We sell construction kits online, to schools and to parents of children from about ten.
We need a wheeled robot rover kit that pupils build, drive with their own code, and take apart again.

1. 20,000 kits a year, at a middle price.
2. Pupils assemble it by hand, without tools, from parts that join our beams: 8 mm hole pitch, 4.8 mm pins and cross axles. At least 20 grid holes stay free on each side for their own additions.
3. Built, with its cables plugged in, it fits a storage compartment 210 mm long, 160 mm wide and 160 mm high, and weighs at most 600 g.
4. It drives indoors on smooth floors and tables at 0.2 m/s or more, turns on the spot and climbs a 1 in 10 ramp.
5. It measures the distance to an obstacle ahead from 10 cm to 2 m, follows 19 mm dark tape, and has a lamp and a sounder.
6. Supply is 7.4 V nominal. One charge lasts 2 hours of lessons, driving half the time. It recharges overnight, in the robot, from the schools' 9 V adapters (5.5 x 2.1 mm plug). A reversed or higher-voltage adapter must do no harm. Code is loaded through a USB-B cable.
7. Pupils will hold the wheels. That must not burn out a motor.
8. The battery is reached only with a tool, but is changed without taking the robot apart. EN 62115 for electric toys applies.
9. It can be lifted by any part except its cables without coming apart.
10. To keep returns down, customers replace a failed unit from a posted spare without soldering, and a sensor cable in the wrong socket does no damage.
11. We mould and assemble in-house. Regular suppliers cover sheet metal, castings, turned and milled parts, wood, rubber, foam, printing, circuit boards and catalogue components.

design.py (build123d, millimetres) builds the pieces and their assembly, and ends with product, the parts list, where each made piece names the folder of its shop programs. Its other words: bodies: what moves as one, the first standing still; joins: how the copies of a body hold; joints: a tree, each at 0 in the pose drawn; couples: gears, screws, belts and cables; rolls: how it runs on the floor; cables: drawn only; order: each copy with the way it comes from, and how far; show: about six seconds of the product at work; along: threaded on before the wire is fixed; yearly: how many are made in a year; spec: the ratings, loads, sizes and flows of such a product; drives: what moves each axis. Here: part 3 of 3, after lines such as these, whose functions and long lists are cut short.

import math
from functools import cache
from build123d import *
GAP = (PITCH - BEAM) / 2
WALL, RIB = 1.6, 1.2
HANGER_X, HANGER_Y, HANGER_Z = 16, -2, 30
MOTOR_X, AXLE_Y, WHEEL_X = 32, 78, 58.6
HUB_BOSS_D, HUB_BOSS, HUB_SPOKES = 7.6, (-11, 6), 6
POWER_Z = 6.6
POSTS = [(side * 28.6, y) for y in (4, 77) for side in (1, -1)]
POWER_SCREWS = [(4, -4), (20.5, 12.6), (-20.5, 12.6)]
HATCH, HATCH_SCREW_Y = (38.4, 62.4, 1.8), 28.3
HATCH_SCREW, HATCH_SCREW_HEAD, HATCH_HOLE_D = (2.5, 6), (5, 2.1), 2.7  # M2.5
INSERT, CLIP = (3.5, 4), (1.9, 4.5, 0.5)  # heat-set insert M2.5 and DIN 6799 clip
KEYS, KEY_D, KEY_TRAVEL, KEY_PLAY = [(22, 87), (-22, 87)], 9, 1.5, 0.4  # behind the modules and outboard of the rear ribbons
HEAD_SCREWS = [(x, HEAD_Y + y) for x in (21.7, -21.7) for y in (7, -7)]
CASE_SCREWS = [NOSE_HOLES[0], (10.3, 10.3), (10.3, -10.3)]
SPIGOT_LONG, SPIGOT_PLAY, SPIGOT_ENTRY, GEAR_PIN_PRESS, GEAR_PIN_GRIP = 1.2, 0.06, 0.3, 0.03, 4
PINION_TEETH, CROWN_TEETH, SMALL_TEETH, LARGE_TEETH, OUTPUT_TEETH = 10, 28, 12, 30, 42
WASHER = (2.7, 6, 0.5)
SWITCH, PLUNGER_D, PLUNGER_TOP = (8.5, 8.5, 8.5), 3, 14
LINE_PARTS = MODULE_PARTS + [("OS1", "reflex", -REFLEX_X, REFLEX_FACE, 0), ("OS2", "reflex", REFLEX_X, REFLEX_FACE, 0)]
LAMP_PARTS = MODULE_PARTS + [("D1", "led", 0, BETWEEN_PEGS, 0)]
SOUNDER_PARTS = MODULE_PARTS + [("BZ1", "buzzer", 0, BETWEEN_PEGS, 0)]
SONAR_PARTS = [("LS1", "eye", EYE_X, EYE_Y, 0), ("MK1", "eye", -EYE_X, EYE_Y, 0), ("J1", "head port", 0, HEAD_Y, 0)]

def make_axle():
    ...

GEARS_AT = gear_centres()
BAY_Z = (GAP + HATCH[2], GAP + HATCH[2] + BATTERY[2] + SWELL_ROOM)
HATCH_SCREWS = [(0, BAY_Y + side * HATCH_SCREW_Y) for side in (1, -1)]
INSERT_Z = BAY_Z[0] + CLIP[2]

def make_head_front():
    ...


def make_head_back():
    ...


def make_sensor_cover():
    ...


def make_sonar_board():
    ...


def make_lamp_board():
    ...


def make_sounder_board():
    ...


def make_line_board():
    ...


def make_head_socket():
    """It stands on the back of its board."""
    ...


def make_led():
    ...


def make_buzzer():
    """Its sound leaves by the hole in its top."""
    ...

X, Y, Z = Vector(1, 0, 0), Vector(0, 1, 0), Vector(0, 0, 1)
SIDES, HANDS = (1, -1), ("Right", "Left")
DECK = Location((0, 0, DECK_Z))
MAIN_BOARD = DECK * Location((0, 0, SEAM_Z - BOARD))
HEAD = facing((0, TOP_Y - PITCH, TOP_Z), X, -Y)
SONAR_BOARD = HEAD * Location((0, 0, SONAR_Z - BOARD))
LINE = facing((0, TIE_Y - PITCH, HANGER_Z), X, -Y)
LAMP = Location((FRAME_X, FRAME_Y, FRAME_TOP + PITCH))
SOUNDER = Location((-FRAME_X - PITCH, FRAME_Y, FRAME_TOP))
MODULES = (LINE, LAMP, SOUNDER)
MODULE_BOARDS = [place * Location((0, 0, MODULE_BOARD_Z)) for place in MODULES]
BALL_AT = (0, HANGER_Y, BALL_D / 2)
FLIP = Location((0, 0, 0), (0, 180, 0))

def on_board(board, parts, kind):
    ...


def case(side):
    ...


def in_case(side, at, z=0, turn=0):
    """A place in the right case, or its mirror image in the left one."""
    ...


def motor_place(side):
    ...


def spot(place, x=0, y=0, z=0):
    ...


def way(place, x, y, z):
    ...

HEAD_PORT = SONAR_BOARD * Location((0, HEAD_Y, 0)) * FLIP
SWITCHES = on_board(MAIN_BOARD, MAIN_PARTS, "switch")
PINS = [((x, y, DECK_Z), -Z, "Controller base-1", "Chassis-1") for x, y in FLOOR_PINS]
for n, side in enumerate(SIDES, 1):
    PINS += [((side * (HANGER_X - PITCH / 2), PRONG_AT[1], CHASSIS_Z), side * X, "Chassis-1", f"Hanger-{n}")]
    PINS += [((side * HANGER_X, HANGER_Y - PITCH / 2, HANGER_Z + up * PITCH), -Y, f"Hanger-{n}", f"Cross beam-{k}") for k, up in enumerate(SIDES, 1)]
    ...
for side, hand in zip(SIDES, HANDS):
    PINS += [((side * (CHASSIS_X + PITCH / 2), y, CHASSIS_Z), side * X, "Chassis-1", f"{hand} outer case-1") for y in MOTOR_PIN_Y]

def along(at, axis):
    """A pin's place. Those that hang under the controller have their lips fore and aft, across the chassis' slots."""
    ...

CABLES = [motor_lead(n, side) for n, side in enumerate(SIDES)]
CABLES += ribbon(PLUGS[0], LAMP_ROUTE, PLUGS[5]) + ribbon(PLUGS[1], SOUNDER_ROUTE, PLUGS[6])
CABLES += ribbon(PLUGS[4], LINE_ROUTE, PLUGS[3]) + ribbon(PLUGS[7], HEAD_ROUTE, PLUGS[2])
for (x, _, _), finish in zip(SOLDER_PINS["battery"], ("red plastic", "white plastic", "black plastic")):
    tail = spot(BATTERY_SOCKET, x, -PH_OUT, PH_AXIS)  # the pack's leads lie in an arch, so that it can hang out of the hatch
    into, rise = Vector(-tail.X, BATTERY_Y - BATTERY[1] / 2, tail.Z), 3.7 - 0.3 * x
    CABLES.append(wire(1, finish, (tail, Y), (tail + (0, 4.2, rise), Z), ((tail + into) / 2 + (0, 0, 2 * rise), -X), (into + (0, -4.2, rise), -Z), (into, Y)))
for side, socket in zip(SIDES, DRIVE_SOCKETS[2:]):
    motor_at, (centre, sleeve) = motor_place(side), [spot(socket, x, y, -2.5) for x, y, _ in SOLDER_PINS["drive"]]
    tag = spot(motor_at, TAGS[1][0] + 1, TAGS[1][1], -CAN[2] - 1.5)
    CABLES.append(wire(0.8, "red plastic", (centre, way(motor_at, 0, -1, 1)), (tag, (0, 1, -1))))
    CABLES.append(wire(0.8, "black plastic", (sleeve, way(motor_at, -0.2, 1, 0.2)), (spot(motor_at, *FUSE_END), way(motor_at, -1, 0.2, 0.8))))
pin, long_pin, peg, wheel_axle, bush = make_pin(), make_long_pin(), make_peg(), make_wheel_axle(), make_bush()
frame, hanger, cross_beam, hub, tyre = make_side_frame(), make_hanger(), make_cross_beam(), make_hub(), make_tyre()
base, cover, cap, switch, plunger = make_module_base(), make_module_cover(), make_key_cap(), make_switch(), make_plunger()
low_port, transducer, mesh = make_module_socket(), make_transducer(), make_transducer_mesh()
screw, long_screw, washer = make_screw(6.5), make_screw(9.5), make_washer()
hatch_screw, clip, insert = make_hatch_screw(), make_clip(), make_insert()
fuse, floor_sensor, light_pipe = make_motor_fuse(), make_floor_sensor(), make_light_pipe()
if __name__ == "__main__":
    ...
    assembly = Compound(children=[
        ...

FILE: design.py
        *[in_case(side, (0, 0), WHEEL_X - MOTOR_X + HUB_BOSS[1]) * FLIP * wheel_axle for side in SIDES],  # Wheel axle
        along((0, HANGER_Y, HANGER_Z), X) * make_axle(),  # Axle-1
        *[in_case(side, (0, 0), WHEEL_X - MOTOR_X) * hub for side in SIDES],  # Hub
        *[in_case(side, (0, 0), WHEEL_X - MOTOR_X) * tyre for side in SIDES],  # Tyre
        HEAD * make_head_front(),  # Head front-1
        HEAD * make_head_back(),  # Head back-1
        SONAR_BOARD * make_sonar_board(),  # Sonar board-1
        HEAD_PORT * make_head_socket(),  # Head socket-1
        *[place * transducer for place in on_board(SONAR_BOARD, SONAR_PARTS, "eye")],  # Transducer
        *[place * mesh for place in on_board(SONAR_BOARD, SONAR_PARTS, "eye")],  # Transducer mesh
        *[place * base for place in MODULES],  # Module base
        LINE * make_sensor_cover(),  # Sensor cover-1
        LAMP * cover,  # Lamp cover-1
        SOUNDER * cover,  # Sounder cover-1
        MODULE_BOARDS[0] * make_line_board(),  # Line board-1
        *[place * floor_sensor for place in on_board(MODULE_BOARDS[0], LINE_PARTS, "reflex")],  # Floor sensor
        MODULE_BOARDS[1] * make_lamp_board(),  # Lamp board-1
        on_board(MODULE_BOARDS[1], LAMP_PARTS, "led")[0] * make_led(),  # LED-1
        MODULE_BOARDS[2] * make_sounder_board(),  # Sounder board-1
        on_board(MODULE_BOARDS[2], SOUNDER_PARTS, "buzzer")[0] * make_buzzer(),  # Buzzer-1
        *[in_case(side, at, -SPIGOT_LONG - WALL) * FLIP * screw for side in SIDES for at in CASE_SCREWS],  # Case screw
        *[DECK * Location((x, y, INSERT_Z)) * FLIP * insert for x, y in HATCH_SCREWS],  # Insert
        *[DECK * Location((x, y, GAP)) * FLIP * hatch_screw for x, y in HATCH_SCREWS],  # Hatch screw
        *[DECK * Location((x, y, BAY_Z[0])) * clip for x, y in HATCH_SCREWS],  # Clip
        *[DECK * Location((x, y, POWER_Z)) * washer for x, y in POWER_SCREWS],  # Washer
        *[DECK * Location((x, y, POWER_Z + WASHER[2])) * screw for x, y in POWER_SCREWS],  # Case screw
        *[MAIN_BOARD * Location((x, y, -WALL)) * FLIP * long_screw for x, y in POSTS],  # Shell screw
        *[SONAR_BOARD * Location((x, y, -WALL)) * FLIP * long_screw for x, y in HEAD_SCREWS],  # Shell screw
    ])


# The product

RED, WHITE, BLACK = "#ee3424 plastic", "#f1ebe6 plastic", "#18181a plastic"
ACETAL = "acetal (POM)"
COVERS, BOARDS = ("Sensor cover-1", "Lamp cover-1", "Sounder cover-1"), ("Line board-1", "Lamp board-1", "Sounder board-1")


def made(name, material, finish):
    return {name: {"folder": name.lower().replace(" ", "_"), "material": material, "finish": finish}}


def bought(name, unit, finish, material, grams):
    return {name: {"bought": unit, "finish": finish, "material": material, "grams": grams}}


def copies(name, *numbers):
    return [f"{name}-{n}" for n in numbers]


def put(names, start=None, travel=40, **more):
    step = {"put": [names] if isinstance(names, str) else names, **more}
    return step if start is None else {**step, "from": start, "travel": travel}


def pinned(piece, start, group=None):
    """The pins that a piece goes onto, and then the piece."""
    pins = [(f"Pin-{n}", axis) for n, (_, axis, _, second) in enumerate(PINS, 1) if second == piece]
    return [put([name for name, _ in pins], pins[0][1], 30), put(group or piece, start, 50)]


def motor_steps(n, side):
    out, hand = side * X, HANDS[n - 1]
    return [
        {"group": f"{hand} armature", "steps": [put([f"Motor-{n}", f"Rotor-{n}"]), put(f"Pinion-{n}", Y, 10), put(f"Capacitor-{n}", Z, 10), put(f"Motor fuse-{n}", X, 10)]},
        {"group": f"{hand} motor", "steps": [
            put(f"{hand} inner case-1"), put(copies("Gear pin", 3 * n - 2, 3 * n - 1, 3 * n), out),
            *[put(name, out) for name in (f"Crown gear-{n}", f"@{hand} armature", f"Drive socket-{n + 2}")],
            *[put(name, out) for name in (f"First cluster-{n}", f"Second cluster-{n}", f"Output gear-{n}", f"{hand} outer case-1")],
            put(copies("Case screw", 3 * n - 2, 3 * n - 1, 3 * n), -out)]},
        {"group": f"{hand} wheel", "steps": [put(f"Hub-{n}"), put(f"Tyre-{n}", out), put(f"Wheel axle-{n}", out, 50)]},
        *pinned(f"{hand} outer case-1", out, f"@{hand} motor"), put(copies("Peg", 2 * n - 1, 2 * n), out), put(f"@{hand} wheel", out),
    ]


def module_steps(n):
    up, parts = way(MODULES[n - 1], 0, 0, 1), (copies("Floor sensor", 1, 2), ["LED-1"], ["Buzzer-1"])[n - 1]
    return [
        {"group": f"module board {n}", "steps": [put(BOARDS[n - 1]), put([f"Module socket-{n}", *parts], up)]},
        {"group": f"module {n}", "steps": [put(f"Module base-{n}"), put(f"@module board {n}", up), put(COVERS[n - 1], up)]},
    ]


PIECES = {}
for name in ("Controller base", "Battery cover", "Key cap", "Chassis", "Hanger", "Cross beam", "Top beam", "Head front", "Sensor cover", "Sounder cover"):
    PIECES |= made(name, "ABS", RED)
for name in ("Controller lid", "Side frame", "Head back", "Module base", "Right inner case", "Right outer case", "Left inner case", "Left outer case"):
    PIECES |= made(name, "ABS", WHITE)
for name in ("Pin", "Long pin", "Peg", "Axle", "Wheel axle", "Bush"):
    PIECES |= made(name, ACETAL, BLACK)
for name, material in (("Pinion", ACETAL), ("Crown gear", "PA6"), ("First cluster", ACETAL), ("Second cluster", "PA6"), ("Output gear", ACETAL)):
    PIECES |= made(name, material, "white plastic" if material == ACETAL else BLACK)  # the two clusters are told apart by colour
for name in ("Main board", "Power board", "Sonar board", "Line board", "Lamp board", "Sounder board"):
    PIECES |= made(name, "FR4", "green")
PIECES |= made("Caster holder", ACETAL, RED) | made("Lamp cover", "PC", "clear") | made("Hub", "ABS", "#3a3a3c plastic") | made("Tyre", "rubber NR", "black rubber")
PIECES |= made("Battery pad", "foam", "dark grey foam")
for row in (
    ("Battery", "lithium polymer pack 2S 7.4 V 1000 mAh with protection, cell balancer and 10k thermistor, three leads", "#3060b0 plastic", "aluminium", 42),
    ("Battery socket", "JST PH header, right angle, 3 pins, 2 A", "white plastic", "PA6", 0.2),
    ("Battery plug", "JST PH plug, 3 pins, 2 A", "white plastic", "PA6", 0.2),
    ("Charge jack", "DC barrel jack 5.5 x 2.1, PJ-102A, 2 A", BLACK, "PBT", 1.6),
    ("USB socket", "USB-B socket, right angle", "nickel", "brass", 3.5),
    ("Link header", "stacking pin header 1 x 8, 2.54 mm, 3 A", BLACK, "PBT", 0.8),
    ("Link socket", "pin socket 1 x 8, 2.54 mm, 3 A", BLACK, "PBT", 0.8),
    ("Power switch", "latching push switch 8.5 x 8.5, 30 V 0.3 A", BLACK, "PA6", 0.7),
    ("Power plunger", "latching push switch 8.5 x 8.5, 30 V 0.3 A", "white plastic", "acetal", 0.1),
    ("Start switch", "momentary push switch 8.5 x 8.5, 30 V 0.3 A", BLACK, "PA6", 0.7),
    ("Start plunger", "momentary push switch 8.5 x 8.5, 30 V 0.3 A", "white plastic", "acetal", 0.1),
    ("Port socket", "modular jack 6P6C, right angle, with board locks", BLACK, "PBT", 2.8),
    ("Module socket", "modular jack 6P6C, right angle, low, with board locks", "#8a8a8c plastic", "PBT", 2.2),
    ("Head socket", "modular jack 6P6C, upright, with board locks", BLACK, "PBT", 2.8),
    ("Port plug", "modular plug 6P6C, crimped on its ribbon", "clear", "PC", 1.5),
    ("Drive socket", "DC barrel socket 3.5 x 1.35, 2 A", BLACK, "PBT", 0.9),
    ("Drive plug", "DC barrel plug 3.5 x 1.35, 2 A, moulded on its lead", BLACK, "PVC", 3.5),
    ("Motor", "brushed DC motor 130, 7.4 V, 6000 rpm, 4 mNm and 0.45 A stalled, knurled shaft", "zinc steel", "steel", 17),
    ("Rotor", "brushed DC motor 130, 7.4 V, 6000 rpm, 4 mNm and 0.45 A stalled, knurled shaft", "steel", "steel", 0.8),
    ("Capacitor", "ceramic capacitor 100 nF 50 V", "#d8a030 plastic", "ceramic", 0.1),
    ("Motor fuse", "resettable PTC fuse, radial, 0.2 A hold, 0.4 A trip, 2 ohm", "#d8b830 plastic", "epoxy", 0.2),
    ("Floor sensor", "reflective infrared sensor TCRT5000L with daylight filter", BLACK, "PC", 0.3),
    ("LED", "white LED 5 mm, 20 mA", "clear", "epoxy", 0.3),
    ("Buzzer", "magnetic buzzer 12 x 9.5, self-driven, 5 V, 30 mA", BLACK, "PBT", 2),
    ("Light pipe", "light pipe 3 x 15, flanged, pressed in from behind", "clear", "PC", 0.1),
    ("Hatch screw", "captive pan head screw M2.5 x 6, cross recess, grooved for a 1.9 clip", "zinc steel", "steel", 0.4),
    ("Transducer", "ultrasonic transducer 40 kHz, 16 mm", "aluminium", "aluminium", 2.2),
    ("Transducer mesh", "ultrasonic transducer 40 kHz, 16 mm", "#222226 plastic", "PA6", 0.1),
):
    PIECES |= bought(*row)
PIECES |= {"Ball": {"bought": "BALL 18"}, "Gear pin": {"bought": "ISO2338 2x20"}, "Case screw": {"bought": "TAPPING 2.2x6.5"}, "Shell screw": {"bought": "TAPPING 2.2x9.5"}}
PIECES |= {"Washer": {"bought": "NYLON M2.5"}, "Insert": {"bought": "INSERT M2.5x4"}, "Clip": {"bought": "DIN6799 1.9"}}
PIECES["Hatch screw"]["threads"] = [{"male": True, "d": HATCH_SCREW[0], "pitch": 0.45, "from": [0, 0, -HATCH[2] - CLIP[2]], "to": [0, 0, -HATCH_SCREW[1]]}]

BODIES = {"frame": ["Controller base-1"], "ball": ["Ball-1"], "power key": ["Power plunger-1", "Key cap-1"], "start key": ["Start plunger-1", "Key cap-2"]}
JOINTS = [{"name": "caster", "type": "ball", "on": "frame", "moves": "ball", "at": BALL_AT, "axis": X, "range": {"tilt": [-90, 90], "lean": [-90, 90]}}]
JOINS = [[f"Pin-{n}", piece, "snap"] for n, (_, _, *pieces) in enumerate(PINS, 1) for piece in pieces]
JOINS += [[name, "Power board-1", "solder"] for name in ("Charge jack-1", "USB socket-1", "Link header-1", "Battery socket-1")]
JOINS += [[name, "Main board-1", "solder"] for name in ("Link socket-1", "Power switch-1", "Start switch-1")]
JOINS += [[name, "Main board-1", "solder"] for name in copies("Port socket", 1, 2, 3, 4) + copies("Drive socket", 1, 2)]
JOINS += [[name, "Sonar board-1", "solder"] for name in ("Head socket-1", *copies("Transducer", 1, 2))]
JOINS += [[f"Port plug-{n}", socket, "snap"] for n, socket in enumerate([*copies("Port socket", 1, 2, 3, 4), *copies("Module socket", 1, 2, 3), "Head socket-1"], 1)]
JOINS += [[f"Drive plug-{n}", f"Drive socket-{n}", "press"] for n in range(1, 5)]
JOINS += [["Battery plug-1", "Battery socket-1", "press"]]
JOINS += [["Axle-1", name, "press"] for name in copies("Bush", 1, 2)] + [["Ball-1", "Caster holder-1", "snap"]]
JOINS += [["Battery pad-1", "Battery cover-1", "glue"]]
JOINS += [["LED-1", "Lamp board-1", "solder"], ["Buzzer-1", "Sounder board-1", "solder"]]
for n in (1, 2, 3):
    JOINS += [[f"Module socket-{n}", BOARDS[n - 1], "solder"], [COVERS[n - 1], f"Module base-{n}", "snap"]]
COUPLES, DRIVES = [], []
for n, (side, hand, key) in enumerate(zip(SIDES, HANDS, ("Power", "Start")), 1):
    name = hand.lower()
    # A long pin's or a peg's lip springs through the cross beam or the motor's lug, which it traps, and catches behind the next piece
    JOINS += [[f"Long pin-{n}", piece, "snap"] for piece in ("Module base-1", "Caster holder-1")]
    JOINS += [[peg, "Chassis-1", "snap"] for peg in copies("Peg", 2 * n - 1, 2 * n)]
    JOINS += [[f"Wheel axle-{n}", f"Output gear-{n}", "snap"]]  # the hub slides on the axle's cross, between its head and the gear's shaft
    JOINS += [[pin, f"{hand} inner case-1", "press"] for pin in copies("Gear pin", 3 * n - 2, 3 * n - 1, 3 * n)]
    JOINS += [[f"Motor fuse-{n}", f"Motor-{n}", "solder"], [f"Floor sensor-{n}", "Line board-1", "solder"]]
    JOINS += [[f"Light pipe-{n}", "Controller lid-1", "press"], [f"Insert-{n}", "Controller base-1", "press"], [f"Clip-{n}", f"Hatch screw-{n}", "snap"]]
    JOINS += [[f"Tyre-{n}", f"Hub-{n}", "press"]]  # it is stretched over the rim's lips onto its seats
    JOINS += [[f"Pinion-{n}", f"Rotor-{n}", "press"], [f"Capacitor-{n}", f"Motor-{n}", "solder"], [f"Key cap-{n}", f"{key} plunger-1", "press"]]
    JOINTS.append({
        "name": f"{key.lower()} key", "type": "slide", "on": "frame", "moves": f"{key.lower()} key", "at": spot(SWITCHES[n - 1], z=SWITCH[2]), "axis": Z,
        "range": [-KEY_TRAVEL, 0], "holds_by": [f"{key} switch-1", f"{key} plunger-1"]})
    train = [  # from the wheel back to the motor: body, copies, place, axis, turns for each turn of the one before
        (f"{name} wheel", [f"Output gear-{n}", f"Wheel axle-{n}", f"Hub-{n}", f"Tyre-{n}"], case(side).position, X, 1),
        (f"{name} second cluster", [f"Second cluster-{n}"], in_case(side, GEARS_AT[2]).position, X, -OUTPUT_TEETH / SMALL_TEETH),
        (f"{name} first cluster", [f"First cluster-{n}"], in_case(side, GEARS_AT[1]).position, X, -LARGE_TEETH / SMALL_TEETH),
        (f"{name} crown", [f"Crown gear-{n}"], in_case(side, GEARS_AT[0]).position, X, -LARGE_TEETH / SMALL_TEETH),
        (f"{name} rotor", [f"Pinion-{n}", f"Rotor-{n}"], motor_place(side).position, Y, -side * CROWN_TEETH / PINION_TEETH),
    ]
    for body, members, at, axis, _ in train:
        BODIES[body] = members
        JOINTS.append({"name": body, "type": "hinge", "on": "frame", "moves": body, "at": at, "axis": axis})
    COUPLES += [{"follows": b[0], "drive": a[0], "ratio": b[4], "between": [b[1][0], a[1][0]]} for a, b in zip(train, train[1:])]
    DRIVES.append({"joint": f"{name} wheel", "by": [f"Motor-{n}", f"Rotor-{n}"], "rated": 0.05, "peak": 0.14, "speed": 588})  # peak when stalled behind the fuse, speed when free

ORDER = [
    {"group": "power board", "steps": [put("Power board-1"), put(["Charge jack-1", "USB socket-1", "Link header-1", "Battery socket-1"], Z)]},
    {"group": "main board", "steps": [
        put("Main board-1"), put([*copies("Port socket", 1, 2, 3, 4), *copies("Drive socket", 1, 2)], Z), put("Link socket-1", -Z),
        put(["Power switch-1", "Power plunger-1"], Z), put(["Start switch-1", "Start plunger-1"], Z), put(copies("Key cap", 1, 2), Z)]},
    {"group": "lid", "steps": [put("Controller lid-1"), put(copies("Light pipe", 1, 2), -Z)]},
    {"group": "hatch", "steps": [put("Battery cover-1"), put("Battery pad-1", Z), put(copies("Hatch screw", 1, 2), -Z), put(copies("Clip", 1, 2), -X, 10)]},
    put("Controller base-1"), put(copies("Insert", 1, 2), -Z),
    put("@power board", path=[[0, 2, 0], [0, 0, 50]]), put(copies("Washer", 1, 2, 3), Z, 50), put(copies("Case screw", 7, 8, 9), Z, 50),
    put("@main board", Z), put("@lid", Z), put(copies("Shell screw", 1, 2, 3, 4), -Z),
    put("Battery plug-1", path=[[0, 12, 0], [0, 0, -40]]), put("Battery-1", -Z), put("@hatch", -Z),
    *pinned("Chassis-1", -Z), *pinned("Hanger-1", X),
    {"group": "caster", "steps": [put("Caster holder-1"), put("Ball-1", -Z), put("Axle-1", X), put("Bush-1", X), put("Bush-2", -X)]},
    put("@caster", -X, 60), *pinned("Hanger-2", -X), *pinned("Cross beam-1", -Y), *pinned("Cross beam-2", -Y),
    *module_steps(1), put(copies("Long pin", 1, 2), -Y), put("@module 1", -Y),
    *motor_steps(1, 1), *motor_steps(2, -1),
    *pinned("Side frame-1", Z), *pinned("Side frame-2", Z), *pinned("Top beam-1", Z),
    {"group": "sonar board", "steps": [
        put("Sonar board-1"), put(["Transducer-1", "Transducer mesh-1"], -Y), put(["Transducer-2", "Transducer mesh-2"], -Y), put("Head socket-1", Y)]},
    {"group": "head", "steps": [put("Head front-1"), put("@sonar board", Y, 60), put("Head back-1", Y, 60), put(copies("Shell screw", 5, 6, 7, 8), Y)]},
    *pinned("Head back-1", -Y, "@head"),
    *module_steps(2), *pinned("Module base-2", Z, "@module 2"), *module_steps(3), *pinned("Module base-3", -X, "@module 3"),
    put(copies("Port plug", 1, 2), -Y, 14), put(copies("Port plug", 3, 4, 6, 7, 8), Y, 25), put("Port plug-5", Z, 16), put(copies("Drive plug", 1, 2, 3, 4), -Y, 20),
]

product = {
    "name": "Two-wheeled school rover",
    "yearly": 20000,
    "pieces": PIECES,
    "bodies": BODIES,
    "joins": JOINS,
    "joints": JOINTS,
    "couples": COUPLES,
    "drives": DRIVES,
    "rolls": {"along": [0, -1, 0], "wheels": [["right wheel", "Tyre-1"], ["left wheel", "Tyre-2"], ["caster.turn", "Ball-1"]]},
    "cables": CABLES,
    "order": ORDER,
    "show": [
        {"move": {"power key": -KEY_TRAVEL}, "seconds": 0.2}, {"move": {"power key": 0}, "seconds": 0.2}, {"light": True, "seconds": 0.3},
        {"move": {"start key": -KEY_TRAVEL}, "seconds": 0.2}, {"move": {"start key": 0}, "seconds": 0.2},
        {"move": {"roll": 250}, "seconds": 2.5}, {"move": {"roll": 0}, "seconds": 2.5},
    ],
    "spec": {"grams": 510, "volts": 7.4, "run_hours": 2},
}
